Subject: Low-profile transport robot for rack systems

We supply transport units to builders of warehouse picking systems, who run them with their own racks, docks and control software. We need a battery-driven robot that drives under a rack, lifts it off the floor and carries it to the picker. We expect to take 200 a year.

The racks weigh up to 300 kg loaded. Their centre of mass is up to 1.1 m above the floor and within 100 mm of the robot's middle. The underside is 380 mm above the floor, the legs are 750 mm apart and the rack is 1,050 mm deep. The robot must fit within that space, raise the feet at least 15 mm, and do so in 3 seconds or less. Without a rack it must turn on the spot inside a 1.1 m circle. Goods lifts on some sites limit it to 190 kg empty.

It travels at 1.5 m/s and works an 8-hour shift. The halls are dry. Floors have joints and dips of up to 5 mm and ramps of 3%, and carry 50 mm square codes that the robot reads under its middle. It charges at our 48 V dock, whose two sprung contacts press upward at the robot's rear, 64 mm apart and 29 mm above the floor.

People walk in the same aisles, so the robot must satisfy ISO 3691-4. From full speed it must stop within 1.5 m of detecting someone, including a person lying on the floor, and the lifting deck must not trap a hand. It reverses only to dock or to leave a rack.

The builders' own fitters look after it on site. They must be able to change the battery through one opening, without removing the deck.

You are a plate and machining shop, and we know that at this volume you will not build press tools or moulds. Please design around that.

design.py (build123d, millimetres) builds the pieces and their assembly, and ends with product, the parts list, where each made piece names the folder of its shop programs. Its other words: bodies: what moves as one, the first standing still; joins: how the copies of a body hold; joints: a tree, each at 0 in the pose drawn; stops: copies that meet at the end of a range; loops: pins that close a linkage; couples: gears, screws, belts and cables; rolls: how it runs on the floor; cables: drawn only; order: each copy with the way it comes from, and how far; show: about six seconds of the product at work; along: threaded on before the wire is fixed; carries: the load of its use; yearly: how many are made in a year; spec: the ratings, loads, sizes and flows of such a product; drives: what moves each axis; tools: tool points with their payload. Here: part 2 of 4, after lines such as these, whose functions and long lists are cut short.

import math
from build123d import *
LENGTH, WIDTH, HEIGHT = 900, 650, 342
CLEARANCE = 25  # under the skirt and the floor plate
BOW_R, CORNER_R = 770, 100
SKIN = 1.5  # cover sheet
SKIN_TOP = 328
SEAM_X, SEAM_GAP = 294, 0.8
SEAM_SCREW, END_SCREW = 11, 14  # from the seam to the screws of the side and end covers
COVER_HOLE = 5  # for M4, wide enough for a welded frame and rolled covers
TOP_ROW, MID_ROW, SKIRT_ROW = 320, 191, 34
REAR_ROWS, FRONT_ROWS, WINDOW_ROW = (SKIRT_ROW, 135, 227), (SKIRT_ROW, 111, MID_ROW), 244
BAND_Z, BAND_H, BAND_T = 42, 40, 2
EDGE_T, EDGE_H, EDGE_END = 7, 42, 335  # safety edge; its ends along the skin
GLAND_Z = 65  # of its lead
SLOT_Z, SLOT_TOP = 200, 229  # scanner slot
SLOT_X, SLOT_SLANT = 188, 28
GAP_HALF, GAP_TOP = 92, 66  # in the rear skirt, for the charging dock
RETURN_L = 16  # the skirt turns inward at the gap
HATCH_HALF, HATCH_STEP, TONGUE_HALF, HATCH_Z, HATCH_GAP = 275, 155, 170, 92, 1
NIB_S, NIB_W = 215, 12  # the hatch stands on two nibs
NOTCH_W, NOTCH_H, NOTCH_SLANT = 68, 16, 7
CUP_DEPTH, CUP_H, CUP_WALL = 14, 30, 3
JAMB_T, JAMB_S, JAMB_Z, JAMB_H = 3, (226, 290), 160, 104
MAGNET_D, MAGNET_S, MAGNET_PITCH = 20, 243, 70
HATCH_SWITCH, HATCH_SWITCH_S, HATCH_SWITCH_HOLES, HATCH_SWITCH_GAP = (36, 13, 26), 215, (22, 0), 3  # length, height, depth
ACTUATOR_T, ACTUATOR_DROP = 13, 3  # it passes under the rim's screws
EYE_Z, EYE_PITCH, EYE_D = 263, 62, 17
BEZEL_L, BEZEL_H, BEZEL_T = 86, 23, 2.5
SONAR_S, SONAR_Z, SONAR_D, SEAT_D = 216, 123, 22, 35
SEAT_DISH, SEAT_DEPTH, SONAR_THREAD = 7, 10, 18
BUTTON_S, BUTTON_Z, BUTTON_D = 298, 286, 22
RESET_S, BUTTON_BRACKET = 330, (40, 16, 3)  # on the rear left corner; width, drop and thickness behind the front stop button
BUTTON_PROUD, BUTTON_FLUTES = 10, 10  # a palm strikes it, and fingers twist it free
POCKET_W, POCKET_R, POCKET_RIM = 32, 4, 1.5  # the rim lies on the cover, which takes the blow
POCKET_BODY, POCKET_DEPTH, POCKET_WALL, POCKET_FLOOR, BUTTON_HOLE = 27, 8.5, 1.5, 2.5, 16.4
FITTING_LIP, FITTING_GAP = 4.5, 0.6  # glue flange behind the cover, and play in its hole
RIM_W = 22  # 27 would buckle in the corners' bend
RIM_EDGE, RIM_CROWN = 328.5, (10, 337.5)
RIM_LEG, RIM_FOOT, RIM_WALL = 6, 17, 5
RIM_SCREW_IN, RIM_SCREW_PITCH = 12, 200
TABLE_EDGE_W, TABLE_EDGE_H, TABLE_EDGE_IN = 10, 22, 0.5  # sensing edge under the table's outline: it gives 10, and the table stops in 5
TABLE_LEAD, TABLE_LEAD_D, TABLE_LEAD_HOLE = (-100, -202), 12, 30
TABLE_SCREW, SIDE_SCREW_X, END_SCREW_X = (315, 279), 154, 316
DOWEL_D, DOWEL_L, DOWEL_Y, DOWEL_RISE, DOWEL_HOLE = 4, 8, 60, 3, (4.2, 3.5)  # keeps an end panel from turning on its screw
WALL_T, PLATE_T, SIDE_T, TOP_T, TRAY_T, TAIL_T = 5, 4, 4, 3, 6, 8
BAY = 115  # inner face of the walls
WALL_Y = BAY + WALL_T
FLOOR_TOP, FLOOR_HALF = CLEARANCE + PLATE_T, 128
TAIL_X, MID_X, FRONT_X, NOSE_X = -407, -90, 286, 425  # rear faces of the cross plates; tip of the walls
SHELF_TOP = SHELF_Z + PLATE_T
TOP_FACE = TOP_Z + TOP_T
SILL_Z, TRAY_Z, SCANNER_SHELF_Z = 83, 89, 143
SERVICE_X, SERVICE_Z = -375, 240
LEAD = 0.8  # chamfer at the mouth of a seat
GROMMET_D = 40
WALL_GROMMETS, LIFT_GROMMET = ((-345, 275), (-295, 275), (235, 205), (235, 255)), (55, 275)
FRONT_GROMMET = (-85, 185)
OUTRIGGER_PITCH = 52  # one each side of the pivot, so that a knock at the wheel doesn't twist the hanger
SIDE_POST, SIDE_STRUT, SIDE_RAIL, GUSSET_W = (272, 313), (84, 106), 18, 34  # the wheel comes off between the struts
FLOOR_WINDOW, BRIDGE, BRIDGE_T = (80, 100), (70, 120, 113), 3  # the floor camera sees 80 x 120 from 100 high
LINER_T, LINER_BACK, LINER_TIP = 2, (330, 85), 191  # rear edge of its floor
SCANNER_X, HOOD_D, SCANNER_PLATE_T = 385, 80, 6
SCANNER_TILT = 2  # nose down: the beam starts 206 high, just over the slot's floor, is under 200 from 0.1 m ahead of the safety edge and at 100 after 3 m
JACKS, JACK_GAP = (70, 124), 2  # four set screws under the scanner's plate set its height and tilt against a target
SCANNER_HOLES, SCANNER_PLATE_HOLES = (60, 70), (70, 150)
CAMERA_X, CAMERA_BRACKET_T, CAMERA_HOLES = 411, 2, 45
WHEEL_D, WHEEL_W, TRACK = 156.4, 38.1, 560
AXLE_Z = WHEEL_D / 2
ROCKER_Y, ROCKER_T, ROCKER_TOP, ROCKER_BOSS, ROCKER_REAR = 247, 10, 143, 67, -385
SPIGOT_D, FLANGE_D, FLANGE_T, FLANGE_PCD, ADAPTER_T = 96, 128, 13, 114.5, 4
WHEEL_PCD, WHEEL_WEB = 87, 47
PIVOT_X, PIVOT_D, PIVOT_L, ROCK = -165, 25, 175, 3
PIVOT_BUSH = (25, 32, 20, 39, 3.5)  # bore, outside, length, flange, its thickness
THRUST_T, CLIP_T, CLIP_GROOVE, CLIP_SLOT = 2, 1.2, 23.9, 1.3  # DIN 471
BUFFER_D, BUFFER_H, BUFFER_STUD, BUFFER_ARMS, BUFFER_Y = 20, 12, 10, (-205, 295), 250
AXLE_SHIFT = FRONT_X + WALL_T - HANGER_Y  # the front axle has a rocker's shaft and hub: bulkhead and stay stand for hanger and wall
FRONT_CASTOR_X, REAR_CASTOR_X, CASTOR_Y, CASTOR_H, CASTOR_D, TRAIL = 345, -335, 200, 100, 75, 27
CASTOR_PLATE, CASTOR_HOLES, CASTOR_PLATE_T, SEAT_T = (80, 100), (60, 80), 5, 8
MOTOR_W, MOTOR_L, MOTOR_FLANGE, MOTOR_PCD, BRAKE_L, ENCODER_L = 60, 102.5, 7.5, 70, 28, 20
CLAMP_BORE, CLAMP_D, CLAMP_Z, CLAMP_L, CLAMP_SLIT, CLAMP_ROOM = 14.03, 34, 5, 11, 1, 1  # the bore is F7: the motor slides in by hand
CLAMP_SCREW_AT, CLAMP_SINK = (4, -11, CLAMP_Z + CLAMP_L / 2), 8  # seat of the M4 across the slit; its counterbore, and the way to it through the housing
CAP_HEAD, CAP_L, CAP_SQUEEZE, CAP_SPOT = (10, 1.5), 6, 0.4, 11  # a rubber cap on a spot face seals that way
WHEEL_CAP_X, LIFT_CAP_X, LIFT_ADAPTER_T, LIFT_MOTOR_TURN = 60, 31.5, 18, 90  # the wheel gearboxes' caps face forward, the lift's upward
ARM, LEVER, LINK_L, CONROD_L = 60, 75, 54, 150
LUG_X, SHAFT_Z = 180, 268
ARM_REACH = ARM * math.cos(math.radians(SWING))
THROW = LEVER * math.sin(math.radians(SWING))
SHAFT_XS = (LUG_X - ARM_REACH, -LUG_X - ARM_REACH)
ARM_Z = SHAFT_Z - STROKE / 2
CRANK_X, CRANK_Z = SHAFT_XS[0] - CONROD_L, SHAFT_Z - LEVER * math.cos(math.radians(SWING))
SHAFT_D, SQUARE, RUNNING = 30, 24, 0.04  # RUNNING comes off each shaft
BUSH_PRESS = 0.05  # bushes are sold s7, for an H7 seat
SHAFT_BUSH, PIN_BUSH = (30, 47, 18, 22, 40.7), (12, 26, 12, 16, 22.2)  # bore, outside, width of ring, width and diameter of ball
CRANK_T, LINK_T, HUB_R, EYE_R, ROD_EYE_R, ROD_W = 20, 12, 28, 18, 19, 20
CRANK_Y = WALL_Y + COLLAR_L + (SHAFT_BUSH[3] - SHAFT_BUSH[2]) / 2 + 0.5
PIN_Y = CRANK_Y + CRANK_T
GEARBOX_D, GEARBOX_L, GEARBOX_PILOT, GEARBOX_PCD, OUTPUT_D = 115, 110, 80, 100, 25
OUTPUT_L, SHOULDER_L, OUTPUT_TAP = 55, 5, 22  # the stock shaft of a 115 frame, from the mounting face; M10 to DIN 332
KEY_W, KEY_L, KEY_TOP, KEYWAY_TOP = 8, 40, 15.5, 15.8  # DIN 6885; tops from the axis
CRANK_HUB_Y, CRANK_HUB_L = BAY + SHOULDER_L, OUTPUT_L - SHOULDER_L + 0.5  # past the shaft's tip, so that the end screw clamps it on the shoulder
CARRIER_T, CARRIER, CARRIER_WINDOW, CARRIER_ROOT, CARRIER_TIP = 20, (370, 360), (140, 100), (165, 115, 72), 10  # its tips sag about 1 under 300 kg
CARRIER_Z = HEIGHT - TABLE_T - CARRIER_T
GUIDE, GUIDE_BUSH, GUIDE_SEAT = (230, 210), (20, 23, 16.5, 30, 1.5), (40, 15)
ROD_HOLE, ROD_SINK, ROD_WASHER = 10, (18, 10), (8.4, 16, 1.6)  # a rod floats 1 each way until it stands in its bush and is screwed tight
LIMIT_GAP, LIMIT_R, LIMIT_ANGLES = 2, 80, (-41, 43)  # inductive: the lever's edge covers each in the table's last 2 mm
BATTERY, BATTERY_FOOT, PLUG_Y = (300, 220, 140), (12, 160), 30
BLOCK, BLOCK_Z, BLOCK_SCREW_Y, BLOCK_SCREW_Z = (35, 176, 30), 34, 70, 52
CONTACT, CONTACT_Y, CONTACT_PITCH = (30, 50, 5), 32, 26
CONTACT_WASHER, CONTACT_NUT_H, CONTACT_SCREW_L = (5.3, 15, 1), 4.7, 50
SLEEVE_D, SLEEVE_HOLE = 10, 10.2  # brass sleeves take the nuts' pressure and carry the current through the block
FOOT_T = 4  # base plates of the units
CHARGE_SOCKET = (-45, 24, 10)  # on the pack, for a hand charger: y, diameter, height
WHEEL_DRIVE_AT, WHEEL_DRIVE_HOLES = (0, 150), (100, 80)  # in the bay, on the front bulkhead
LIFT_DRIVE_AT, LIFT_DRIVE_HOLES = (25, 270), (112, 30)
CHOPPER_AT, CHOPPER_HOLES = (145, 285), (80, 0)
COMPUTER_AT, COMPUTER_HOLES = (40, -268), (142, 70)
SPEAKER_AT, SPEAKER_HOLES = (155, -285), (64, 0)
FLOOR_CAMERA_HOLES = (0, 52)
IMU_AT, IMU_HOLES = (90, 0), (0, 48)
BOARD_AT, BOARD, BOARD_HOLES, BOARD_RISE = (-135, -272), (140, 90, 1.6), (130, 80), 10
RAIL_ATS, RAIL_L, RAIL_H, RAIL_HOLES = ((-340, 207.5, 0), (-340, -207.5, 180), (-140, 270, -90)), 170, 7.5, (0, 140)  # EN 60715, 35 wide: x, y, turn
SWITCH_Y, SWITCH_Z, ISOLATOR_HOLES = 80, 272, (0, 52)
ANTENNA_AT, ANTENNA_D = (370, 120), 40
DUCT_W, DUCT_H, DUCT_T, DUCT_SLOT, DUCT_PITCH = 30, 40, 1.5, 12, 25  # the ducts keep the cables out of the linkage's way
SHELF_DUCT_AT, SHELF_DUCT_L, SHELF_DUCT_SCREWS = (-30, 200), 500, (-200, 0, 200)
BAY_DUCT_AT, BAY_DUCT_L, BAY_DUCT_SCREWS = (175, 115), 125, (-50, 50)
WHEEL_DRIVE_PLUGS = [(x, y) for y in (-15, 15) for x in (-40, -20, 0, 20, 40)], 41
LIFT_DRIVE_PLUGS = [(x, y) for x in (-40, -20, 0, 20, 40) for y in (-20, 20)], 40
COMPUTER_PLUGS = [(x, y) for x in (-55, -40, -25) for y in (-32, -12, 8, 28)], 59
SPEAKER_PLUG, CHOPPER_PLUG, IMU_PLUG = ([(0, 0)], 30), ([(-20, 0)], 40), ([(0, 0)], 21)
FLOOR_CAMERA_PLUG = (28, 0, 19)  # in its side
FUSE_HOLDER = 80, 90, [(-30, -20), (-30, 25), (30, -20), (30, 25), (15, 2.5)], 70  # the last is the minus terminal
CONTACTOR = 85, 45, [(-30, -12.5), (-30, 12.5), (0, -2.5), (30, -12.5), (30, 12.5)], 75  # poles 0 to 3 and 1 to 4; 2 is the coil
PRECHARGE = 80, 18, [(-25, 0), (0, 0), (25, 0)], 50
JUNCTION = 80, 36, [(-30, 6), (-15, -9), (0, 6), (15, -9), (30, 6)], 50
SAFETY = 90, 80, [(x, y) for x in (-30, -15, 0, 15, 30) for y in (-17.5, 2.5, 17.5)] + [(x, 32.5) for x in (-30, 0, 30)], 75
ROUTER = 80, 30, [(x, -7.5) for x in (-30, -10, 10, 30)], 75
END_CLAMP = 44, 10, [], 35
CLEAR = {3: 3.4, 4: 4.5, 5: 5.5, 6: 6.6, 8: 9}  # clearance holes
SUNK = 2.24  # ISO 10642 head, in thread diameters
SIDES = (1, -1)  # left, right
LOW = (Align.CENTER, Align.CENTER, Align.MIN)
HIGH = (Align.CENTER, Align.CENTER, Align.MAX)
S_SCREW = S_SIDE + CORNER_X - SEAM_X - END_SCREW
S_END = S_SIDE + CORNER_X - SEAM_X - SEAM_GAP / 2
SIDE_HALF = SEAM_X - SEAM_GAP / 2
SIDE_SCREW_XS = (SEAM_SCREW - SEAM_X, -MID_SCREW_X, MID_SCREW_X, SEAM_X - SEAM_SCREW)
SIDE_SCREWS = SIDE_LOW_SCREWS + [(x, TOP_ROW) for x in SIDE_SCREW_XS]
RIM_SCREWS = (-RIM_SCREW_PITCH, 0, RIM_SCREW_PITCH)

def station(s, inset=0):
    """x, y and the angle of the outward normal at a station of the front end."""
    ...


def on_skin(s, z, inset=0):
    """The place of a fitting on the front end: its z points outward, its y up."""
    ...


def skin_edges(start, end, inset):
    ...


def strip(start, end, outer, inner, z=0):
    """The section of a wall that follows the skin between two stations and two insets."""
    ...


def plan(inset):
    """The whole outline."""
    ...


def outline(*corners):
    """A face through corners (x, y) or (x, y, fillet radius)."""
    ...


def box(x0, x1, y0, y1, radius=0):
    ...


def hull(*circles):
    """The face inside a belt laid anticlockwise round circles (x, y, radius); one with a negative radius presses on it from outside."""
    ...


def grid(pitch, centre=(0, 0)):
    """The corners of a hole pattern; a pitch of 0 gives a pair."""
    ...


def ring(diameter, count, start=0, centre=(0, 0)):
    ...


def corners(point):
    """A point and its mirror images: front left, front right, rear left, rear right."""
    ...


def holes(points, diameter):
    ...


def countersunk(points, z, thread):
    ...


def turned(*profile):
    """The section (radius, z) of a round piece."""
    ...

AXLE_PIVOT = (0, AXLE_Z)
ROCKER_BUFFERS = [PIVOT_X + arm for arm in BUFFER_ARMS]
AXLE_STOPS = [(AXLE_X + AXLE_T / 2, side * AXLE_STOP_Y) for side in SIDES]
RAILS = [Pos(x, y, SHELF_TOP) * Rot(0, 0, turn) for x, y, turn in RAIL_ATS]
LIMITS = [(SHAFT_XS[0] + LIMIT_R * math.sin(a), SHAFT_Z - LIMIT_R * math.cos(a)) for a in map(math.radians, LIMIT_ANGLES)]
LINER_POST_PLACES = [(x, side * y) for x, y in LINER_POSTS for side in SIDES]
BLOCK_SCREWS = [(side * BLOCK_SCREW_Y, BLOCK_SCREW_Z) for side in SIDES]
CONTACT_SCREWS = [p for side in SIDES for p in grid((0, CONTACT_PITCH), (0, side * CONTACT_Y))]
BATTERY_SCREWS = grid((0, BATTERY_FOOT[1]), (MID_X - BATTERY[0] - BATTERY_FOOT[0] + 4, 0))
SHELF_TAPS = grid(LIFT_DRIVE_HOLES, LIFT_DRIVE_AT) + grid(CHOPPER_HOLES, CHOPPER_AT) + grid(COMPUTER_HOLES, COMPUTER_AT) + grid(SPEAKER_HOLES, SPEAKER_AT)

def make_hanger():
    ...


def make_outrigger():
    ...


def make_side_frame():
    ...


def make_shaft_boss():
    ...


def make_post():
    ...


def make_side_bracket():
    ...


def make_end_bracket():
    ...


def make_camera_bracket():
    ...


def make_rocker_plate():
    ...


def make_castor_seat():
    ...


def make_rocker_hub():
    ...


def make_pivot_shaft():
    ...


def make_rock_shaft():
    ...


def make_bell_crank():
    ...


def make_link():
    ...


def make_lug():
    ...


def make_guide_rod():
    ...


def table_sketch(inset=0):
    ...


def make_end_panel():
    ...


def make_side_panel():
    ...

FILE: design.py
def rim_section():
    """The extrusion: x is outward from the skin, y is height. Leg and foot."""
    leg, foot = -SKIN - RIM_LEG, TOP_FACE + RIM_WALL
    with BuildSketch() as section:
        with BuildLine():
            ThreePointArc((0, RIM_EDGE), (-RIM_CROWN[0], RIM_CROWN[1]), (-RIM_W, HEIGHT))
            Polyline((-RIM_W, HEIGHT), (-RIM_W, HEIGHT - RIM_WALL), (-RIM_SCREW_IN, HEIGHT - 9), (leg, RIM_EDGE), (leg, foot), (-RIM_FOOT, foot),
                     (-RIM_FOOT, TOP_FACE), (-SKIN, TOP_FACE), (-SKIN, RIM_EDGE), (0, RIM_EDGE))
        make_face()
    return section.sketch


def make_side_rim():
    with BuildPart() as rim:
        extrude(Plane.YZ * rim_section(), SIDE_HALF, both=True)
        with Locations(*[Pos(x, 0, TOP_ROW) * Rot(90, 0, 0) for x in SIDE_SCREW_XS]):
            Cylinder(4 / 2, SKIN + RIM_LEG, align=LOW, mode=Mode.SUBTRACT)
        with Locations(*[(x, -RIM_SCREW_IN, TOP_FACE) for x in RIM_SCREWS]):
            Cylinder(4 / 2, RIM_WALL, align=LOW, mode=Mode.SUBTRACT)
    return rim.part


def make_end_rim():
    with BuildPart() as rim:
        start = Plane((*station(-S_END)[:2], 0), x_dir=(0, -1, 0), z_dir=(-1, 0, 0))
        sweep(start * rim_section(), Wire(skin_edges(-S_END, S_END, 0)))
        with Locations(*[on_skin(side * S_SCREW, TOP_ROW) for side in SIDES]):
            Cylinder(4 / 2, SKIN + RIM_LEG, align=HIGH, mode=Mode.SUBTRACT)
        with Locations(*[(*station(s, RIM_SCREW_IN)[:2], TOP_FACE) for s in RIM_SCREWS]):
            Cylinder(4 / 2, RIM_WALL, align=LOW, mode=Mode.SUBTRACT)
    return rim.part


# ---------------------------------------------------------------- Covers (those of the rear are drawn facing +x)
def wall(start, end, low, high, outer=0, inner=SKIN, mode=Mode.ADD):
    """Sheet that follows the skin between two stations and two heights."""
    extrude(strip(start, end, outer, inner, low), high - low, dir=(0, 0, 1), mode=mode)


def opening(half, low, high):
    wall(-half, half, low, high, -10, 10, Mode.SUBTRACT)


def pierce(places, diameter):
    with Locations(*places):
        Cylinder(diameter / 2, 20, mode=Mode.SUBTRACT)


def end_screws(rows):
    return [on_skin(side * S_SCREW, z) for side in SIDES for z in rows]


def eyes():
    return [Pos(LENGTH / 2, side * EYE_PITCH / 2, EYE_Z) * Rot(0, 90, 0) for side in SIDES]


def pocket_holes(*places):
    with BuildSketch(*places, mode=Mode.PRIVATE) as squares:
        RectangleRounded(POCKET_BODY + FITTING_GAP, POCKET_BODY + FITTING_GAP, POCKET_R)
    extrude(squares.sketch, 10, both=True, mode=Mode.SUBTRACT)


def make_side_cover():
    with BuildPart() as cover:
        with BuildSketch():
            add(outline((-SIDE_HALF, CLEARANCE), (SIDE_HALF, CLEARANCE), (SIDE_HALF, SLOT_Z), (SLOT_X, SLOT_Z), (SLOT_X + SLOT_SLANT, SLOT_TOP), (SIDE_HALF, SLOT_TOP),
                        (SIDE_HALF, SKIN_TOP), (-SIDE_HALF, SKIN_TOP)))
            holes(SIDE_SCREWS, COVER_HOLE)
        extrude(amount=SKIN)
    return cover.part


def make_rear_cover():
    with BuildPart() as cover:
        wall(-S_END, S_END, CLEARANCE, SKIN_TOP)
        opening(HATCH_HALF + HATCH_GAP, HATCH_STEP - HATCH_GAP, HEIGHT)
        opening(TONGUE_HALF + HATCH_GAP, HATCH_Z - HATCH_GAP, HEIGHT)
        opening(GAP_HALF, 0, GAP_TOP)
        pierce(end_screws((*REAR_ROWS, TOP_ROW)), COVER_HOLE)
        pierce([on_skin(side * SONAR_S, SONAR_Z) for side in SIDES], SEAT_D + FITTING_GAP)
        pocket_holes(on_skin(BUTTON_S, BUTTON_Z), on_skin(-RESET_S, BUTTON_Z))  # the reset button's
    return cover.part


def make_skirt_return():
    with BuildPart() as plate:
        with BuildSketch():
            Rectangle(RETURN_L, BAND_Z - CLEARANCE, align=Align.MIN)
        extrude(amount=SKIN)
    return plate.part


def finger_notch(low, high):
    """The notch's slanted outline, between two heights above the hatch's lower edge."""
    half = lambda z: NOTCH_W / 2 - NOTCH_SLANT * z / NOTCH_H
    return outline((-half(low), low), (half(low), low), (half(high), high), (-half(high), high))


def make_hatch():
    with BuildPart() as hatch:
        wall(-HATCH_HALF, HATCH_HALF, HATCH_STEP, SKIN_TOP - HATCH_GAP)
        wall(-TONGUE_HALF, TONGUE_HALF, HATCH_Z, HATCH_STEP)
        for side in SIDES:
            wall(side * NIB_S - NIB_W / 2, side * NIB_S + NIB_W / 2, HATCH_STEP - HATCH_GAP, HATCH_STEP)
        extrude(on_skin(0, HATCH_Z) * finger_notch(-1, NOTCH_H), 10, both=True, mode=Mode.SUBTRACT)
        pierce(eyes(), EYE_D + 1)
    return hatch.part


def make_jamb():
    with BuildPart() as jamb:
        wall(*JAMB_S, -JAMB_H / 2, JAMB_H / 2, SKIN, SKIN + JAMB_T)
        pierce([on_skin(MAGNET_S, side * MAGNET_PITCH / 2) for side in SIDES], MAGNET_D + 0.3)
    return jamb.part


def make_front_cover():
    with BuildPart() as cover:
        wall(-S_END, S_END, CLEARANCE, SLOT_Z)
        pierce(end_screws(FRONT_ROWS), COVER_HOLE)
        pierce([on_skin(0, GLAND_Z)], 12)  # for the safety edge's gland
    return cover.part


def make_front_window():
    with BuildPart() as window:
        wall(-S_END, S_END, SLOT_TOP, SKIN_TOP)
        pierce(end_screws((WINDOW_ROW, TOP_ROW)), COVER_HOLE)
        pierce(eyes(), EYE_D + 1)
        pocket_holes(on_skin(BUTTON_S, BUTTON_Z))  # on the left corner
    return window.part


def make_side_band():
    with BuildPart() as band:
        Box(2 * SIDE_HALF, BAND_H, BAND_T, align=LOW)
    return band.part


def make_rear_band():
    with BuildPart() as band:
        wall(-S_END, S_END, BAND_Z, BAND_Z + BAND_H, -BAND_T, 0)
        opening(GAP_HALF, 0, GAP_TOP)
    return band.part


def make_front_band():
    with BuildPart() as band:
        wall(-S_END, S_END, BAND_Z, BAND_Z + BAND_H, -BAND_T, 0)
        pierce([on_skin(0, GLAND_Z)], 12)
    return band.part


def behind(radius, inset, mode):
    """For a fitting: all that lies behind the bowed skin, moved in by inset."""
    with Locations(Pos(0, 0, -radius) * Rot(90, 0, 0)):
        Cylinder(radius - inset, 200, mode=mode)


def make_bezel():
    with BuildPart() as bezel:
        with BuildSketch():
            SlotOverall(BEZEL_L, BEZEL_H)
            holes(grid((EYE_PITCH, 0)), EYE_D)
        extrude(amount=2 * BEZEL_T, both=True)
        behind(BOW_R, -BEZEL_T, Mode.INTERSECT)
        behind(BOW_R, 0, Mode.SUBTRACT)
    return bezel.part


def make_finger_cup():
    with BuildPart() as cup:
        with Locations((0, CUP_H / 2)):
            Box(NOTCH_W + 4 * CUP_WALL, CUP_H, CUP_DEPTH + CUP_WALL, align=HIGH)
        behind(BOW_R, SKIN, Mode.INTERSECT)
        extrude(finger_notch(CUP_WALL / 2, CUP_H - 2 * CUP_WALL), -CUP_DEPTH, mode=Mode.SUBTRACT)
    return cup.part


def make_sonar_seat():
    with BuildPart() as seat:
        Cylinder(SEAT_D / 2 + FITTING_LIP, SKIN + 3, align=HIGH)
        behind(BOW_R, SKIN, Mode.INTERSECT)
        Cylinder(SEAT_D / 2, SEAT_DEPTH, align=HIGH)
        revolve(turned((0, 0), (SEAT_D / 2 - 1, 0), (SONAR_D / 2 + 1, -SEAT_DISH), (0, -SEAT_DISH)), Axis.Z, mode=Mode.SUBTRACT)
        Hole((SONAR_THREAD + FITTING_GAP) / 2)
    return seat.part


def make_button_pocket():
    inside = POCKET_BODY - 2 * POCKET_WALL
    with BuildPart() as pocket:
        with BuildSketch():
            RectangleRounded(POCKET_W, POCKET_W, POCKET_R)
        extrude(amount=POCKET_DEPTH, both=True)
        behind(CORNER_R, 0, Mode.SUBTRACT)
        with BuildSketch():
            RectangleRounded(POCKET_BODY, POCKET_BODY, POCKET_R)
        extrude(amount=POCKET_DEPTH + POCKET_FLOOR, both=True)
        behind(CORNER_R, -POCKET_RIM, Mode.INTERSECT)
        with BuildSketch():
            RectangleRounded(inside, inside, POCKET_R - POCKET_WALL)
        extrude(amount=POCKET_DEPTH, both=True, mode=Mode.SUBTRACT)
        Hole(BUTTON_HOLE / 2)
    return pocket.part


# ---------------------------------------------------------------- Scanner recess
def liner_line(ahead, reach):
    """The recess's rear edge from right to left, moved ahead by so much, out to y = reach."""
    x, y = LINER_BACK
    slant = math.atan2(x - LINER_TIP, WIDTH / 2 - SKIN - y)
    knee = (x + ahead, y + ahead * math.tan(slant / 2))
    run = (reach - y) / math.cos(slant)
    tip = (x - run * math.sin(slant) + ahead * math.cos(slant), reach + ahead * math.sin(slant))
    return [(tip[0], -tip[1]), (knee[0], -knee[1]), knee, tip]


def liner_plate(inset, post_hole):
    with BuildPart() as plate:
        with BuildSketch():
            add(plan(inset))
            add(outline(*liner_line(0, WIDTH), (LENGTH, WIDTH), (LENGTH, -WIDTH)), mode=Mode.INTERSECT)
            with Locations((SCANNER_X + HOOD_D / 2, 0)):
                SlotCenterToCenter(HOOD_D, HOOD_D + 6, mode=Mode.SUBTRACT)  # the scanner slides out forward
            holes(LINER_POST_PLACES, post_hole)
        extrude(amount=LINER_T)
    return plate.part


def make_liner_floor():
    return liner_plate(0, CLEAR[4])


def make_liner_roof():
    return liner_plate(SKIN + 0.3, 10)  # the driver reaches the floor's screws through it


def make_liner_wall():
    back, face = (liner_line(ahead, WIDTH / 2 - 6) for ahead in (4, 4 + LINER_T))
    with BuildPart() as liner:
        extrude(outline(back[0], (*back[1], LINER_T), (*back[2], LINER_T), back[3], face[3], (*face[2], 2 * LINER_T), (*face[1], 2 * LINER_T), face[0]), SLOT_TOP - SLOT_Z - LINER_T)
    return liner.part


def make_window_bracket():
    with BuildPart() as bracket:
        with BuildSketch():
            add(box(SEAM_X, SIDE_POST[1], SLOT_TOP + LINER_T, WINDOW_ROW + 8))
            holes([(SEAM_X + END_SCREW, WINDOW_ROW)], 4)
        extrude(amount=SIDE_T)
    return bracket.part


def make_scanner_plate():
    with BuildPart() as plate:
        with BuildSketch():
            RectangleRounded(SCANNER_PLATE_HOLES[0] + 24, SCANNER_PLATE_HOLES[1] + 24, 8)
            holes(grid(SCANNER_PLATE_HOLES), CLEAR[4])
            holes(grid(JACKS), 6)
        extrude(amount=SCANNER_PLATE_T)
        countersunk(grid(SCANNER_HOLES), SCANNER_PLATE_T, 5)
    return plate.part


# ---------------------------------------------------------------- Charging and power
def make_charge_block():
    with BuildPart() as block:
        Box(*BLOCK, align=LOW)
        with Locations(*CONTACT_SCREWS):
            Hole(SLEEVE_HOLE / 2)
        with Locations(*[Pos(0, y, z - BLOCK_Z) * Rot(0, 90, 0) for y, z in BLOCK_SCREWS]):
            Hole(CLEAR[6] / 2)
    return block.part


def make_charge_contact():
    with BuildPart() as contact:
        with BuildSketch():
            RectangleRounded(*CONTACT[:2], 4)
        extrude(amount=CONTACT[2])
        countersunk(grid((0, CONTACT_PITCH)), CONTACT[2], 5)
    return contact.part


def make_power_board():
    with BuildPart() as board:
        with BuildSketch():
            Rectangle(*BOARD[:2])
            holes(grid(BOARD_HOLES), 3.2)
        extrude(amount=BOARD[2])
    return board.part


# ---------------------------------------------------------------- Bought: fasteners and bearings
def socket(across_flats, top, depth):
    extrude(Plane.XY.offset(top) * outline(*ring(across_flats / math.cos(math.pi / 6), 6)), depth, dir=(0, 0, -1), mode=Mode.SUBTRACT)


def shank(d, length):
    return [(0, -length), (0.4 * d, -length), (d / 2, 0.1 * d - length)]


def make_button_screw(d, length):
    head, high, key = {3: (5.7, 1.65, 2), 4: (7.6, 2.2, 2.5), 5: (9.5, 2.75, 3), 6: (10.5, 3.3, 4), 8: (14, 4.4, 5), 10: (17.5, 5.5, 6)}[d]  # ISO 7380
    with BuildPart() as screw:
        with BuildSketch(Plane.XZ):
            with BuildLine():
                Polyline((0.62 * key, high), (0, high), *shank(d, length), (d / 2, 0), (head / 2, 0), (head / 2, 0.15 * high))
                RadiusArc((head / 2, 0.15 * high), (0.62 * key, high), -0.6 * head)
            make_face()
        revolve(axis=Axis.Z)
        socket(key, high, 0.6 * high)
    return screw.part


def make_cap_screw(d, length):
    head, key = {4: (7, 3), 5: (8.5, 4), 6: (10, 5), 8: (13, 6), 12: (18, 10)}[d]  # ISO 4762
    with BuildPart() as screw:
        revolve(turned(*shank(d, length), (d / 2, 0), (head / 2, 0), (head / 2, 0.9 * d), (head / 2 - 0.1 * d, d), (0, d)), Axis.Z)
        socket(key, d, 0.55 * d)
    return screw.part


def make_sunk_screw(d, length):
    with BuildPart() as screw:  # ISO 10642
        revolve(turned(*shank(d, length), (d / 2, (1 - SUNK) * d / 2), (SUNK * d / 2, 0), (0, 0)), Axis.Z)
        socket({4: 2.5, 5: 3, 6: 4, 8: 5}[d], 0, 0.44 * d)
    return screw.part


def make_set_screw():
    with BuildPart() as screw:  # ISO 4026
        revolve(turned(*shank(6, 8), (3, 0), (0, 0)), Axis.Z)
        socket(3, 0, 3.5)
    return screw.part


def make_dowel():
    with BuildPart() as pin:  # ISO 2338
        Cylinder(DOWEL_D / 2, DOWEL_L, align=LOW)
        chamfer(pin.edges().filter_by(GeomType.CIRCLE), 0.4)
    return pin.part


def make_nut(d, across_flats, high):
    with BuildPart() as nut:
        extrude(outline(*ring(across_flats / math.cos(math.pi / 6), 6)), high)
        Hole(d / 2)
    return nut.part


def make_washer(bore, outside, thick):
    with BuildPart() as washer:
        Cylinder(outside / 2, thick, align=LOW)
        Hole(bore / 2)
    return washer.part


def make_standoff(d, across_flats, length):
    with BuildPart() as standoff:
        extrude(outline(*ring(across_flats / math.cos(math.pi / 6), 6)), length)
        Cylinder(d / 2, 6, align=HIGH)
        with Locations((0, 0, length)):
            Cylinder(d / 2, 2.4 * d, align=HIGH, mode=Mode.SUBTRACT)
    return standoff.part


def make_bush(bore, outside, length, flange, thick):
    low, seat = thick - length, (outside + BUSH_PRESS) / 2
    with BuildPart() as bush:
        revolve(turned((bore / 2, low), (seat - 0.5, low), (seat, low + 0.5), (seat, 0), (flange / 2, 0), (flange / 2, thick), (bore / 2 + 0.5, thick), (bore / 2, thick - 0.5)), Axis.Z)
    return bush.part


def make_circlip():
    with BuildPart() as clip:
        with BuildSketch():
            with Locations((0, 0.6)):
                Circle(CLIP_GROOVE / 2 + 2.4)
            add(box(-6.1, 6.1, -16, -8, 1))
            Circle(CLIP_GROOVE / 2, mode=Mode.SUBTRACT)
            add(box(-2.1, 2.1, -20, 0), mode=Mode.SUBTRACT)
            holes(grid((8.2, 0), (0, -13.8)), 2)
        extrude(amount=CLIP_T)
    return clip.part


def make_bearing_ring(bore, outside, width, ball_width, ball_d):
    with BuildPart() as outer:
        Cylinder(outside / 2, width)
        chamfer(outer.edges().filter_by(GeomType.CIRCLE), 0.6)
        Sphere((ball_d + RUNNING) / 2, mode=Mode.SUBTRACT)
    return outer.part


def make_bearing_ball(bore, outside, width, ball_width, ball_d):
    hole = (bore + RUNNING / 2) / 2
    with BuildPart() as ball:
        Sphere(ball_d / 2)
        Cylinder(ball_d, ball_width, mode=Mode.INTERSECT)
        Hole(hole)
        chamfer(ball.edges().filter_by(GeomType.CIRCLE).filter_by(lambda e: abs(e.radius - hole) < 0.01), 0.5)
    return ball.part


def make_buffer():
    with BuildPart() as buffer:
        revolve(turned(*shank(6, BUFFER_STUD), (3, 0), (BUFFER_D / 2, 0), (BUFFER_D / 2, BUFFER_H, 1), (0, BUFFER_H)), Axis.Z)
    return buffer.part


def make_grommet():
    hole, bore, flange = GROMMET_D / 2, GROMMET_D / 2 - 4, GROMMET_D / 2 + 3
    with BuildPart() as grommet:
        revolve(turned((bore, -2, 1), (hole - 0.5, -2), (hole + 1.2, 0), (hole, 0), (hole, WALL_T), (flange, WALL_T), (flange, WALL_T + 2, 1), (bore, WALL_T + 2, 1)), Axis.Z)
    return grommet.part


def make_duct(length, screws):
    with BuildPart() as duct:
        Box(length, DUCT_W, DUCT_H, align=LOW)
        with Locations((0, 0, DUCT_T)):
            Box(length, DUCT_W - 2 * DUCT_T, DUCT_H, align=LOW, mode=Mode.SUBTRACT)
        with Locations((0, 0, DUCT_H / 4)), GridLocations(DUCT_PITCH, 0, length // DUCT_PITCH, 1):
            Box(DUCT_SLOT, DUCT_W, DUCT_H, align=LOW, mode=Mode.SUBTRACT)
        with Locations(*[(x, 0) for x in screws]):
            Hole(CLEAR[4] / 2)
    return duct.part


def make_magnet():
    with BuildPart() as magnet:
        Cylinder(MAGNET_D / 2, JAMB_T, align=LOW)
    return magnet.part


# ---------------------------------------------------------------- Bought: motors, gearboxes, wheels, castors
def make_motor_housing():
    with BuildPart() as housing:
        with BuildSketch():
            RectangleRounded(MOTOR_W, MOTOR_W, 2)
            holes(ring(MOTOR_PCD, 4, 45), CLEAR[5])
        extrude(amount=-MOTOR_FLANGE)
        with BuildSketch(Plane.XY.offset(-MOTOR_FLANGE)):
            Rectangle(MOTOR_W, MOTOR_W)
            with Locations(*corners((MOTOR_W / 2, MOTOR_W / 2))):
                RectangleRounded(21, 21, 4.5, mode=Mode.SUBTRACT)  # room for the flange screws
        extrude(amount=MOTOR_FLANGE - MOTOR_L)
        Cylinder(25, 3, align=LOW)  # pilot 50 h7
        with Locations(*[Pos(MOTOR_W / 2, side * 9, -86.5) * Rot(0, 90, 0) for side in SIDES]):
            Cylinder(7, 15, align=LOW)  # glands for power and signals
        revolve(turned((0, 3), (8, 3), (8, -2), (17.5, -2), (17.5, -12), (26, -12), (26, -88), (17.5, -88), (17.5, -98), (8, -98), (8, -MOTOR_L), (0, -MOTOR_L)), Axis.Z, mode=Mode.SUBTRACT)
    return housing.part


def make_motor_stator():
    with BuildPart() as stator:
        revolve(turned((16.5, -24), (18, -24), (18, -16, 2), (25, -16, 2), (25, -24), (26, -24), (26, -76), (25, -76), (25, -84, 2), (18, -84, 2), (18, -76), (16.5, -76)), Axis.Z)
    return stator.part


def make_motor_rotor():
    disc, tail = -MOTOR_L - 12, -MOTOR_L - BRAKE_L - 12
    journal = (15 - RUNNING) / 2
    with BuildPart() as rotor:
        revolve(turned((0, 30), (6.5, 30), (7, 29.5), (7, 3), (journal, 3), (journal, -12.1), (9.5, -12.1), (9.5, -24), (16, -24), (16, -76), (9.5, -76), (9.5, -87.9), (journal, -87.9),
                       (journal, disc + 4), (22, disc + 4), (22, disc), (4, disc), (4, tail), (0, tail)), Axis.Z)
        with Locations((6.5, 0, 17)):
            Box(5, 5, 20)  # key, DIN 6885
    return rotor.part

def make_motor_brake():
    with BuildPart() as brake:
        revolve(turned((8, 0), (28, 0), (28, -BRAKE_L, 2), (5, -BRAKE_L), (5, -12.3), (23, -12.3), (23, -7.7), (8, -7.7)), Axis.Z)
        with Locations((29, 0, -20)):
            Box(12, 12, 10)  # plug
    return brake.part


def make_motor_encoder():
    with BuildPart() as encoder:
        revolve(turned((4.2, 0), (22, 0), (22, -ENCODER_L, 3), (0, -ENCODER_L), (0, -13), (4.2, -13)), Axis.Z)
        with Locations((24, 0, -10)):
            Box(12, 12, 10)  # plug
    return encoder.part


def on_clamp_screw(x):
    """A place on the axis of a clamp hub's screw, from the motor's face; its z points out of the housing."""
    return Pos(x, *CLAMP_SCREW_AT[1:]) * Rot(0, 90, 0)


def motor_seat(z, cap_x, turn=0):
    """Cuts the motor's seat into the adapter flange of a gearbox, its face at z, looking down."""
    with Locations(Pos(0, 0, z) * Rot(0, 0, turn)):
        Cylinder(25.03, 4, align=LOW, mode=Mode.SUBTRACT)
        Cylinder(CLAMP_D / 2 + CLAMP_ROOM, CLAMP_Z + CLAMP_L + CLAMP_ROOM, align=LOW, mode=Mode.SUBTRACT)
        Cylinder(13.05, 36, align=LOW, mode=Mode.SUBTRACT)
        with Locations(*ring(MOTOR_PCD, 4, 45)):
            Cylinder(5 / 2, 12, align=LOW, mode=Mode.SUBTRACT)
        with Locations(on_clamp_screw(cap_x)):
            Cylinder(CLAMP_SINK / 2, cap_x, align=HIGH, mode=Mode.SUBTRACT)
            Cylinder(CAP_SPOT / 2, CAP_L, align=LOW, mode=Mode.SUBTRACT)


def make_sun_shaft():
    bore, rim, neck = CLAMP_BORE / 2, CLAMP_D / 2, CLAMP_Z + CLAMP_L
    with BuildPart() as sun:  # origin on the motor's face; its bearing in the gearbox is drawn as a plain journal
        revolve(turned((bore, CLAMP_Z + LEAD), (bore + LEAD, CLAMP_Z), (rim, CLAMP_Z), (rim, neck), (13, neck), (13, 34), (6, 34), (6, 46), (0, 46), (0, 31), (bore, 31)), Axis.Z)
        with Locations((6.65, 0, CLAMP_Z)):
            Box(5.3, 5, 26, align=LOW, mode=Mode.SUBTRACT)
        with Locations((0, -rim / 2, neck)):
            Box(CLAMP_SLIT, rim, CLAMP_L, align=HIGH, mode=Mode.SUBTRACT)
            Box(CLAMP_D, rim, CLAMP_SLIT, align=LOW, mode=Mode.SUBTRACT)  # a cross slit frees the jaws
        with Locations(on_clamp_screw(CLAMP_SCREW_AT[0])):
            Cylinder(CLAMP_SINK / 2, rim, align=LOW, mode=Mode.SUBTRACT)
            Cylinder(CLEAR[4] / 2, CLAMP_SCREW_AT[0], align=HIGH, mode=Mode.SUBTRACT)
            Cylinder(4 / 2, CLAMP_D, align=HIGH, mode=Mode.SUBTRACT)
    return sun.part


def make_gearbox_cap():
    with BuildPart() as cap:  # its stem is drawn free
        Cylinder((CLAMP_SINK + CAP_SQUEEZE) / 2, CAP_L, align=HIGH)
        chamfer(cap.edges().sort_by(Axis.Z)[0], LEAD)
        Cylinder(CAP_HEAD[0] / 2, CAP_HEAD[1], align=LOW)
    return cap.part


def make_wheel_gearbox():
    back = -FLANGE_T - ADAPTER_T
    with BuildPart() as housing:
        revolve(turned((0, -FLANGE_T), (FLANGE_D / 2, -FLANGE_T), (FLANGE_D / 2, 0), (SPIGOT_D / 2, 0), (SPIGOT_D / 2, 12), (SPIGOT_D / 2 - 1, 13), (30, 13), (30, 42), (24, 42), (24, 18), (0, 18)), Axis.Z)
        with Locations((0, 0, back)):
            Box(66, 66, ADAPTER_T, align=LOW)
        motor_seat(back, WHEEL_CAP_X)
        with Locations(*ring(FLANGE_PCD, 4)):
            Hole(6.5 / 2)
    return housing.part


def make_wheel_hub():
    with BuildPart() as hub:  # with the planet carrier
        revolve(turned((39.05, 14), (SPIGOT_D / 2, 14), (SPIGOT_D / 2, WHEEL_WEB - 1), (SPIGOT_D / 2 - 1, WHEEL_WEB), (0, WHEEL_WEB), (0, 30), (6.5, 30), (6.5, 19), (23.5, 19), (23.5, 42.2), (39.05, 42.2)), Axis.Z)
        with Locations(*[(x, y, WHEEL_WEB) for x, y in ring(WHEEL_PCD, 6)]):
            Cylinder(5 / 2, 23, align=HIGH, mode=Mode.SUBTRACT)
    return hub.part


def make_hub_seal():
    with BuildPart() as seal:  # its lip is drawn free, and bears on the hub's bore
        revolve(turned((30, 0), (36, 0), (40.3, 3.5), (39, 5), (35.5, 2), (32, 2), (32, 5), (30, 5)), Axis.Z)
    return seal.part


def make_wheel_rim():
    inner = (TRACK - WHEEL_W) / 2 - ROCKER_Y
    with BuildPart() as rim:
        revolve(turned((48.03, inner), (66, inner), (66, inner + WHEEL_W), (30, inner + WHEEL_W), (30, WHEEL_WEB), (48.03, WHEEL_WEB)), Axis.Z)
        with Locations(*ring(WHEEL_PCD, 6)):
            Hole(CLEAR[5] / 2)
    return rim.part


def make_tyre():
    with BuildPart() as tyre:
        revolve(turned((66, -WHEEL_W / 2), (AXLE_Z, -WHEEL_W / 2, 4), (AXLE_Z, WHEEL_W / 2, 4), (66, WHEEL_W / 2)), Axis.Z)
    return tyre.part


def make_lift_gearbox():
    with BuildPart() as housing:
        revolve(turned((0, LIFT_ADAPTER_T - GEARBOX_L), (GEARBOX_D / 2, LIFT_ADAPTER_T - GEARBOX_L, 3), (GEARBOX_D / 2, 0), (GEARBOX_PILOT / 2, 0), (GEARBOX_PILOT / 2, 4), (17.55, 4), (17.55, -30), (43, -30), (43, -75), (0, -75)), Axis.Z)
        with Locations((0, 0, -GEARBOX_L)):
            Box(66, 66, LIFT_ADAPTER_T, align=LOW)
        motor_seat(-GEARBOX_L, LIFT_CAP_X, LIFT_MOTOR_TURN)
        with Locations(*ring(GEARBOX_PCD, 4)):
            Cylinder(8 / 2, 16, align=HIGH, mode=Mode.SUBTRACT)
    return housing.part


def make_lift_output():
    with BuildPart() as output:  # with the planet carrier
        revolve(turned((0, OUTPUT_L - OUTPUT_TAP), (10 / 2, OUTPUT_L - OUTPUT_TAP), (10 / 2, OUTPUT_L), (OUTPUT_D / 2 - 1, OUTPUT_L), (OUTPUT_D / 2, OUTPUT_L - 1), (OUTPUT_D / 2, SHOULDER_L),
                       (17.5, SHOULDER_L), (17.5, -30.2), (42.5, -30.2), (42.5, -74.5), (6.5, -74.5), (6.5, -63), (0, -63)), Axis.Z)
        with Locations((KEY_TOP - 3.5, 0, (SHOULDER_L + OUTPUT_L) / 2)):
            Box(7, KEY_W, KEY_L)  # key, sold fitted
    return output.part


def make_castor_plate():
    with BuildPart() as plate:
        with BuildSketch():
            RectangleRounded(*CASTOR_PLATE, 8)
            holes(grid(CASTOR_HOLES), CLEAR[8])
        extrude(amount=-CASTOR_PLATE_T)
        revolve(turned((0, -CASTOR_PLATE_T), (32, -CASTOR_PLATE_T), (32, -10, 2), (8, -10), (8, -18.1), (13, -18.1), (13, -21), (0, -21)), Axis.Z)  # upper race and king pin
    return plate.part


def make_castor_fork():
    axle = (-TRAIL, CASTOR_D / 2 - CASTOR_H)
    with BuildPart() as fork:
        with Locations((0, 0, -10.05)):
            Cylinder(31, 4, align=HIGH)
        with Locations((0, 0, -18)):
            Box(56, 53, 4, align=LOW)
        with BuildSketch(Plane.XZ.offset(21.5), Plane.XZ.offset(-26.5)):
            add(hull((-24, -19, 4), (*axle, 13), (24, -19, 4)))
        extrude(amount=5)
        Hole(8.05, 22)
        with Locations(Pos(axle[0], 0, axle[1]) * Rot(90, 0, 0)):
            Cylinder(5, 60)
            Cylinder(8, 1.6)
    return fork.part


def make_castor_wheel():
    with BuildPart() as wheel:
        revolve(turned((5.05, 1), (CASTOR_D / 2, 1, 3), (CASTOR_D / 2, 21, 3), (28, 21), (26, 18), (14, 18), (12, 21), (5.05, 21)), Axis.Z)
    return wheel.part


# ---------------------------------------------------------------- Bought: electrics
def footed_case(size, screws):
    """A case on a base plate with screw holes."""
    with BuildSketch(mode=Mode.PRIVATE) as base:
        RectangleRounded(max(size[0], screws[0] + 10), max(size[1], screws[1] + 10), 2)
        holes(grid(screws), CLEAR[4])
    extrude(base.sketch, FOOT_T)
    extrude(box(-size[0] / 2, size[0] / 2, -size[1] / 2, size[1] / 2, 3), size[2])


def plugs(points, top, size=(12, 12, 8)):
    with Locations(*[(x, y, top) for x, y in points]):
        Box(*size, align=HIGH)


def make_wheel_drive():
    with BuildPart() as drive:
        footed_case((110, 70, 33), WHEEL_DRIVE_HOLES)
        plugs(*WHEEL_DRIVE_PLUGS)
    return drive.part


def make_lift_drive():
    with BuildPart() as drive:
        footed_case((102, 70, 32), LIFT_DRIVE_HOLES)
        plugs(*LIFT_DRIVE_PLUGS)
    return drive.part


def make_brake_chopper():
    with BuildPart() as chopper:
        footed_case((70, 50, 33), CHOPPER_HOLES)
        plugs(*CHOPPER_PLUG)
    return chopper.part


def make_computer():
    with BuildPart() as computer:
        footed_case((130, 96, 52), COMPUTER_HOLES)
        with Locations((25, 0, 52)), GridLocations(0, 9, 1, 10):
            Box(80, 5, 24, mode=Mode.SUBTRACT)  # between the fins
        plugs(*COMPUTER_PLUGS, (11, 13, 7))
    return computer.part


def make_speaker():
    with BuildPart() as speaker:
        footed_case((54, 54, 24), SPEAKER_HOLES)
        revolve(turned((0, 0), (22, 0), (8, 7), (0, 5)), Axis.Z, mode=Mode.SUBTRACT)
        plugs(*SPEAKER_PLUG, (10, 8, 6))
    return speaker.part


def make_floor_camera():
    with BuildPart() as camera:
        footed_case((42, 42, 34), FLOOR_CAMERA_HOLES)
        with Locations((0, 0, 34)):
            Cylinder(10, 5, align=LOW)  # lens, inside the ring light
        with Locations(FLOOR_CAMERA_PLUG):
            Box(8, 12, 12, align=(Align.MAX, Align.CENTER, Align.CENTER))
    return camera.part


def make_inertial_unit():
    with BuildPart() as unit:
        footed_case((30, 38, 15), IMU_HOLES)
        plugs(*IMU_PLUG, (10, 10, 6))
    return unit.part


def make_rail():
    with BuildPart() as rail:  # EN 60715 35 x 7.5
        half = [(13.5, 0), (13.5, RAIL_H - 1), (17.5, RAIL_H - 1), (17.5, RAIL_H), (12.5, RAIL_H), (12.5, 1)]
        extrude(Plane.XZ * outline(*half, *[(-x, z) for x, z in half[::-1]]), RAIL_L / 2, both=True)
        with Locations(*grid(RAIL_HOLES)):
            Hole(CLEAR[4] / 2)
    return rail.part


def make_rail_unit(length, width, ports, top):
    """A device that clips onto the rail, with its terminals on top."""
    hook = [(17.6, RAIL_H), (17.6, RAIL_H - 1.05), (17, RAIL_H - 1.05), (18.5, 3.5), (20, 3.5), (20, RAIL_H)]
    shoulder = [(length / 2, RAIL_H), (length / 2, top - 10), (length / 2 - 4, top - 6)]
    with BuildPart() as unit:
        extrude(Plane.XZ * outline(*hook, *shoulder, *[(-x, z) for x, z in (hook + shoulder)[::-1]]), width / 2, both=True)
        if ports:
            plugs(ports, top, (10, 10, 6))
    return unit.part


def plug_nose():
    """The keyed nose of the battery's plug, with its two latches."""
    half = [(0, 15), (8, 15), (8, 16), (12, 15), (14, 15)]
    return Solid.extrude(Pos(0, 0, -15) * outline(*half, *[(x, -y) for x, y in half[::-1]]), (0, 0, 30))


def make_battery():
    length, width, high = BATTERY
    with BuildPart() as pack:
        extrude(box(-length / 2, length / 2, -width / 2, width / 2, 6), high)
        with BuildSketch():
            add(box(-length / 2 - BATTERY_FOOT[0] - 4, 0, -BATTERY_FOOT[1] / 2 - 12, BATTERY_FOOT[1] / 2 + 12, 4))
            holes([(x - MID_X + length / 2, y) for x, y in BATTERY_SCREWS], CLEAR[6])
        extrude(amount=3)
        with BuildSketch(Plane.XY.offset(high - 25)):  # handle
            add(box(-length / 2 - 30, -length / 2 + 10, -55, 55, 10))
            add(box(-length / 2 - 22, -length / 2, -47, 47), mode=Mode.SUBTRACT)
        extrude(amount=10)
        with Locations((-length / 2, PLUG_Y, high / 2)):
            add(plug_nose(), mode=Mode.SUBTRACT)
        with Locations(Pos(-length / 2, CHARGE_SOCKET[0], high / 2) * Rot(0, -90, 0)):
            Cylinder(CHARGE_SOCKET[1] / 2, CHARGE_SOCKET[2], align=LOW)
    return pack.part


def make_battery_plug():
    with BuildPart() as plug:
        Box(22, 40, 40, align=(Align.MAX, Align.CENTER, Align.CENTER))
        fillet(plug.edges().filter_by(Axis.X), 3)
        add(plug_nose())
    return plug.part


def isolator_spindle():
    return Solid.revolve(turned((0, 35), (4, 35), (4, 30), (7, 30), (7, 27), (0, 27)), 360, Axis.Z)


def make_isolator():
    with BuildPart() as isolator:
        footed_case((44, 42, 35), ISOLATOR_HOLES)
        add(isolator_spindle(), mode=Mode.SUBTRACT)
    return isolator.part


def make_isolator_knob():
    with BuildPart() as knob:
        with Locations((0, 0, 35)):
            Cylinder(18, 6, align=LOW)
        extrude(Pos(0, 0, 35) * box(-17, 17, -5, 5, 4), 20)
        add(isolator_spindle())
    return knob.part


def make_release_switch():
    with BuildPart() as switch:
        revolve(turned((0, 12), (14.5, 12, 2), (14.5, 0), (11, 0), (11, -16), (10, -16), (10, -45), (0, -45)), Axis.Z)
        with Locations((0, 0, 12)):
            Box(2, 9, 12, mode=Mode.SUBTRACT)
    return switch.part


def make_limit_switch():
    with BuildPart() as switch:
        revolve(turned((0, 0), (5.5, 0), (6, -0.5), (6, -35), (4, -35), (4, -43), (0, -43)), Axis.Z)
    return switch.part


def make_scanner():
    with BuildPart() as scanner:
        extrude(box(-51, 51, -53, 53, 18), 34)
        revolve(turned((0, 34), (HOOD_D / 2 - 6, 34), (HOOD_D / 2, 70), (HOOD_D / 2, 80, 4), (0, 80)), Axis.Z)
        plugs([(-55, -5), (-55, 5)], 26, (12, 12, 16))
        with Locations(*grid(SCANNER_HOLES)):
            Cylinder(5 / 2, 9, align=LOW, mode=Mode.SUBTRACT)
    return scanner.part


def make_camera():
    with BuildPart() as camera:
        extrude(box(-45, 45, -13, 13, 8), 25)
        with Locations(*grid((EYE_PITCH, 0))):
            Cylinder(EYE_D / 2 - 0.4, LENGTH / 2 + 1 - CAMERA_X, align=LOW)
        with Locations(*grid((CAMERA_HOLES, 0))):
            Cylinder(4 / 2, 9, align=LOW, mode=Mode.SUBTRACT)
    return camera.part


def make_antenna():
    with BuildPart() as antenna:
        revolve(turned((0, 0), (ANTENNA_D / 2, 0), (ANTENNA_D / 2, 16, 6), (0, 16)), Axis.Z)
    return antenna.part


def make_sonar():
    with BuildPart() as sonar:
        revolve(turned((0, 4), (SONAR_D / 2, 4, 1.5), (SONAR_D / 2, 0), (SONAR_THREAD / 2, 0), (SONAR_THREAD / 2, -10), (8, -10), (8, -19), (0, -19)), Axis.Z)
    return sonar.part


def make_stop_body():
    with BuildPart() as body:
        revolve(turned((5.1, 4), (10, 4, 1), (10, 0), (8, 0), (8, -10), (7.5, -10), (7.5, -26), (0, -26), (0, -8), (5.1, -8)), Axis.Z)
    return body.part


def make_stop_head():
    top = POCKET_DEPTH + BUTTON_PROUD
    with BuildPart() as head:
        revolve(turned((0, -3), (5, -3), (5, top - 8), (BUTTON_D / 2, top - 8, 1), (BUTTON_D / 2, top, 2), (7, top), (5, top - 1.5), (0, top - 1.5)), Axis.Z)
        with Locations(*ring(BUTTON_D + 3, BUTTON_FLUTES, 9)):
            Cylinder(2.3, top, align=LOW, mode=Mode.SUBTRACT)  # grip
    return head.part


def make_reset_body():
    with BuildPart() as body:
        revolve(turned((6.1, 2), (8.2, 2), (9, 1.2), (9, 0), (8, 0), (8, -15), (7, -15), (7, -26), (0, -26), (0, -3.1), (6.1, -3.1)), Axis.Z)
        with Locations(*[(x, y, -26) for x, y in [(0, 0), *ring(8, 4)]]):
            Box(0.5, 2.8, 7, align=HIGH)  # tabs
    return body.part


def make_reset_head():
    with BuildPart() as head:
        revolve(turned((0, -0.5), (6, -0.5), (6, 2.3, 0.25), (0, 2.3)), Axis.Z)
    return head.part


def make_hatch_switch():
    with BuildPart() as switch:
        Box(*HATCH_SWITCH)
        fillet(switch.edges().filter_by(Axis.Y), 2)
        with Locations(*[Pos(*p) * Rot(90, 0, 0) for p in grid(HATCH_SWITCH_HOLES)]):
            Hole(CLEAR[4] / 2)
    return switch.part


def make_hatch_actuator():
    with BuildPart() as actuator:  # on a foam tape that follows the hatch's bow
        Box(*HATCH_SWITCH[:2], SKIN + ACTUATOR_T, align=HIGH)
        behind(BOW_R, SKIN, Mode.INTERSECT)
    return actuator.part


def make_table_edge():
    with BuildPart() as edge:
        with BuildSketch():
            add(table_sketch(TABLE_EDGE_IN))
            add(table_sketch(TABLE_EDGE_IN + TABLE_EDGE_W), mode=Mode.SUBTRACT)
            with Locations(TABLE_LEAD):
                Circle(TABLE_LEAD_D / 2)  # its lead leaves here
        extrude(amount=-TABLE_EDGE_H)
    return edge.part


def make_safety_edge():
    low, face = BAND_Z + (BAND_H - EDGE_H) / 2, -BAND_T - EDGE_T
    with BuildPart() as edge:
        wall(-EDGE_END, EDGE_END, low, low + EDGE_H, face, -BAND_T)
        with Locations(on_skin(0, GLAND_Z, -BAND_T - 1)):
            Cylinder(5, 13, align=HIGH)  # gland
    return edge.part


# ---------------------------------------------------------------- Places
FLIP, REAR = Rot(180, 0, 0), Rot(0, 0, 180)
ENDS = (Location(), REAR)


def upright(side, y, thickness):
    """For a plate drawn in x and z, that stands from y outward on that side."""
    return Pos(0, y + thickness if side > 0 else -y, 0) * Rot(90, 0, 0)


def across(x):
    return Plane.YZ.offset(x).location


def outward(side, x, y, z):
    """A place whose z points to that side of the robot."""
    return Plane((x, side * y, z), (1, 0, 0), (0, side, 0)).location


def rearward(x, y, z):
    return Plane((x, y, z), (0, -1, 0), (-1, 0, 0)).location


def toward(a, b):
    """In a plate drawn in x and z: at a, pointing to b."""
    return Pos(*a) * Rot(0, 0, math.degrees(math.atan2(b[1] - a[1], b[0] - a[0])))


def on(places, points, z=0):
    return [place * Pos(x, y, z) for place in places for x, y in points]


def level(points, z):
    return [Pos(x, y, z) for x, y in points]


def row(rail, *units):
    """The places of units that stand side by side in the middle of a rail, then those of its two end clamps."""
    widths = [unit[1] for unit in units]
    ys = [sum(widths[:k]) + (width - sum(widths)) / 2 for k, width in enumerate(widths)]
    return [rail * Pos(0, y) for y in ys + [end * (sum(widths) + END_CLAMP[1]) / 2 for end in SIDES]]


DRIVES = [outward(side, 0, ROCKER_Y, AXLE_Z) for side in SIDES]
GEARBOX = outward(-1, CRANK_X, BAY, CRANK_Z)
MOTORS = [drive * Pos(0, 0, -FLANGE_T - ADAPTER_T) for drive in DRIVES] + [GEARBOX * Pos(0, 0, -GEARBOX_L) * Rot(0, 0, LIFT_MOTOR_TURN)]
CAPS = [place * on_clamp_screw(x) for place, x in zip(MOTORS, (WHEEL_CAP_X, WHEEL_CAP_X, LIFT_CAP_X))]
PIVOTS = [outward(side, PIVOT_X, 0, AXLE_Z) for side in SIDES] + [across(AXLE_SHIFT) * Pos(*AXLE_PIVOT)]  # left rocker, right rocker, front axle
CRANK_END = outward(-1, CRANK_X, CRANK_HUB_Y + CRANK_HUB_L, CRANK_Z)
OUTRIGGER_XS = [PIVOT_X + end * OUTRIGGER_PITCH / 2 for end in SIDES]
CASTORS = level([(x, side * CASTOR_Y) for x in (FRONT_CASTOR_X, REAR_CASTOR_X) for side in SIDES], CASTOR_H)
SHAFTS = [(side, x) for x in SHAFT_XS for side in SIDES]
ARM_PINS = [(side, x + ARM_REACH, ARM_Z) for side, x in SHAFTS]
LUG_PINS = [(side, x, z + LINK_L) for side, x, z in ARM_PINS]
TIE_PINS = [(1, x - THROW, CRANK_Z) for x in SHAFT_XS]
CONROD_PINS = [(-1, x - THROW, CRANK_Z) for x in (SHAFT_XS[0], CRANK_X)]
PINS = ARM_PINS + LUG_PINS + TIE_PINS + CONROD_PINS
ROD_Y = PIN_Y + (PIN_BUSH[3] - LINK_T) / 2
BALLS = [outward(side, x, ROD_Y + LINK_T / 2, z) for side, x, z in PINS]
BOSSES = [outward(side, x, WALL_Y, SHAFT_Z) for side, x in SHAFTS]
SHAFT_ENDS = [outward(side, x, PIN_Y, SHAFT_Z) for side, x in SHAFTS]
GUIDES = corners(GUIDE)
ROD_SEATS = level(GUIDES, CARRIER_Z + CARRIER_T - ROD_SINK[1])
CAMERAS = [end * across(CAMERA_X) * Pos(0, EYE_Z) for end in ENDS]
SONARS = [REAR * on_skin(side * SONAR_S, SONAR_Z) for side in SIDES]
BUTTONS = [end * on_skin(BUTTON_S, BUTTON_Z) for end in (REAR, Location())]  # rear right; front left
RESET = REAR * on_skin(-RESET_S, BUTTON_Z)
JAMBS = [REAR * Pos(0, 0, JAMB_Z + JAMB_H / 2) * turn for turn in (Location(), FLIP)]
LIMIT_PLACES = [outward(1, x, CRANK_Y - LIMIT_GAP, z) for x, z in LIMITS]
ISOLATOR, RELEASE = rearward(SERVICE_X, SWITCH_Y, SWITCH_Z), rearward(SERVICE_X, -SWITCH_Y, SWITCH_Z)
BLOCK_X, CONTACT_Z = TAIL_X - BLOCK[0] / 2, BLOCK_Z - CONTACT[2]
SCANNER_SHELF = Pos(SCANNER_X, 0, SCANNER_SHELF_Z) * Rot(0, SCANNER_TILT, 0)
SCANNER = SCANNER_SHELF * Pos(0, 0, PLATE_T + JACK_GAP + SCANNER_PLATE_T)
WHEEL_DRIVE = rearward(FRONT_X, *WHEEL_DRIVE_AT)
FLOOR_CAMERA = Pos(0, 0, FLOOR_TOP + BRIDGE[2] - BRIDGE_T) * FLIP
RETURN_X = math.sqrt((BOW_R - SKIN) ** 2 - (GAP_HALF + SKIN) ** 2) + LENGTH / 2 - BOW_R
PACK_Z = TRAY_Z + TRAY_T
BLOCK_TOP = BLOCK_Z + BLOCK[2]
NUT_Z = BLOCK_TOP + CONTACT_WASHER[2]
SWING_STOPS = [(x, side * BUFFER_Y) for side in SIDES for x in ROCKER_BUFFERS] + AXLE_STOPS
BOARD_Z = SHELF_TOP + BOARD_RISE
GROMMETS = [outward(side, x, BAY, z) for side, points in zip(SIDES, ([*WALL_GROMMETS, LIFT_GROMMET], WALL_GROMMETS)) for x, z in points] + on([across(FRONT_X)], [FRONT_GROMMET])
SHELF_DUCTS = level([(SHELF_DUCT_AT[0], side * SHELF_DUCT_AT[1]) for side in SIDES], SHELF_TOP)
BAY_DUCTS = [outward(-side, BAY_DUCT_AT[0], -BAY, BAY_DUCT_AT[1]) for side in SIDES]
FUSE_PLACE, K3_PLACE, *first_clamps = row(RAILS[0], FUSE_HOLDER, CONTACTOR)
SAFETY_PLACE, ROUTER_PLACE, *second_clamps = row(RAILS[1], SAFETY, ROUTER)
PRECHARGE_PLACE, JUNCTION_PLACE, K2_PLACE, K1_PLACE, *third_clamps = row(RAILS[2], PRECHARGE, JUNCTION, CONTACTOR, CONTACTOR)
UNIT_SCREWS = (on([WHEEL_DRIVE], grid(WHEEL_DRIVE_HOLES), FOOT_T) + on([FLOOR_CAMERA], grid(FLOOR_CAMERA_HOLES), FOOT_T)
               + level(grid(IMU_HOLES, IMU_AT), FLOOR_TOP + FOOT_T) + level(SHELF_TAPS, SHELF_TOP + FOOT_T))
DECK_SCREWS = corners((SIDE_SCREW_X, TABLE_SCREW[1])) + grid((2 * END_SCREW_X, 0))

if __name__ == "__main__":
    hanger, outrigger, side_frame, boss, post = make_hanger(), make_outrigger(), make_side_frame(), make_shaft_boss(), make_post()
    side_bracket, end_bracket, camera_bracket, window_bracket = make_side_bracket(), make_end_bracket(), make_camera_bracket(), make_window_bracket()
    rocker_plate, castor_seat, rocker_hub, pivot_shaft = make_rocker_plate(), make_castor_seat(), make_rocker_hub(), make_pivot_shaft()
    rock_shaft, bell_crank, link, lug, guide_rod = make_rock_shaft(), make_bell_crank(), make_link(), make_lug(), make_guide_rod()
    end_panel, side_panel, side_rim, end_rim = make_end_panel(), make_side_panel(), make_side_rim(), make_end_rim()
    side_cover, side_band, jamb, sonar_seat, pocket, contact = make_side_cover(), make_side_band(), make_jamb(), make_sonar_seat(), make_button_pocket(), make_charge_contact()
    motor, stator, rotor, brake, encoder, sun = make_motor_housing(), make_motor_stator(), make_motor_rotor(), make_motor_brake(), make_motor_encoder(), make_sun_shaft()
    motor_bearing, hub_bearing, hub_seal = make_washer(15, 35, 10), make_washer(60, 78, 10), make_hub_seal()
    wheel_gearbox, wheel_hub, wheel_rim, tyre = make_wheel_gearbox(), make_wheel_hub(), make_wheel_rim(), make_tyre()
    clamp_screw, gearbox_cap = make_cap_screw(4, 12), make_gearbox_cap()
    castor_plate, castor_fork, castor_wheel = make_castor_plate(), make_castor_fork(), make_castor_wheel()
    pivot_bush, guide_bush, dowel, skirt_return = make_bush(*PIVOT_BUSH), make_bush(*GUIDE_BUSH), make_dowel(), make_skirt_return()
    shaft_bush, shaft_ball, pin_bush, pin_ball = (make(*size) for size in (SHAFT_BUSH, PIN_BUSH) for make in (make_bearing_ring, make_bearing_ball))
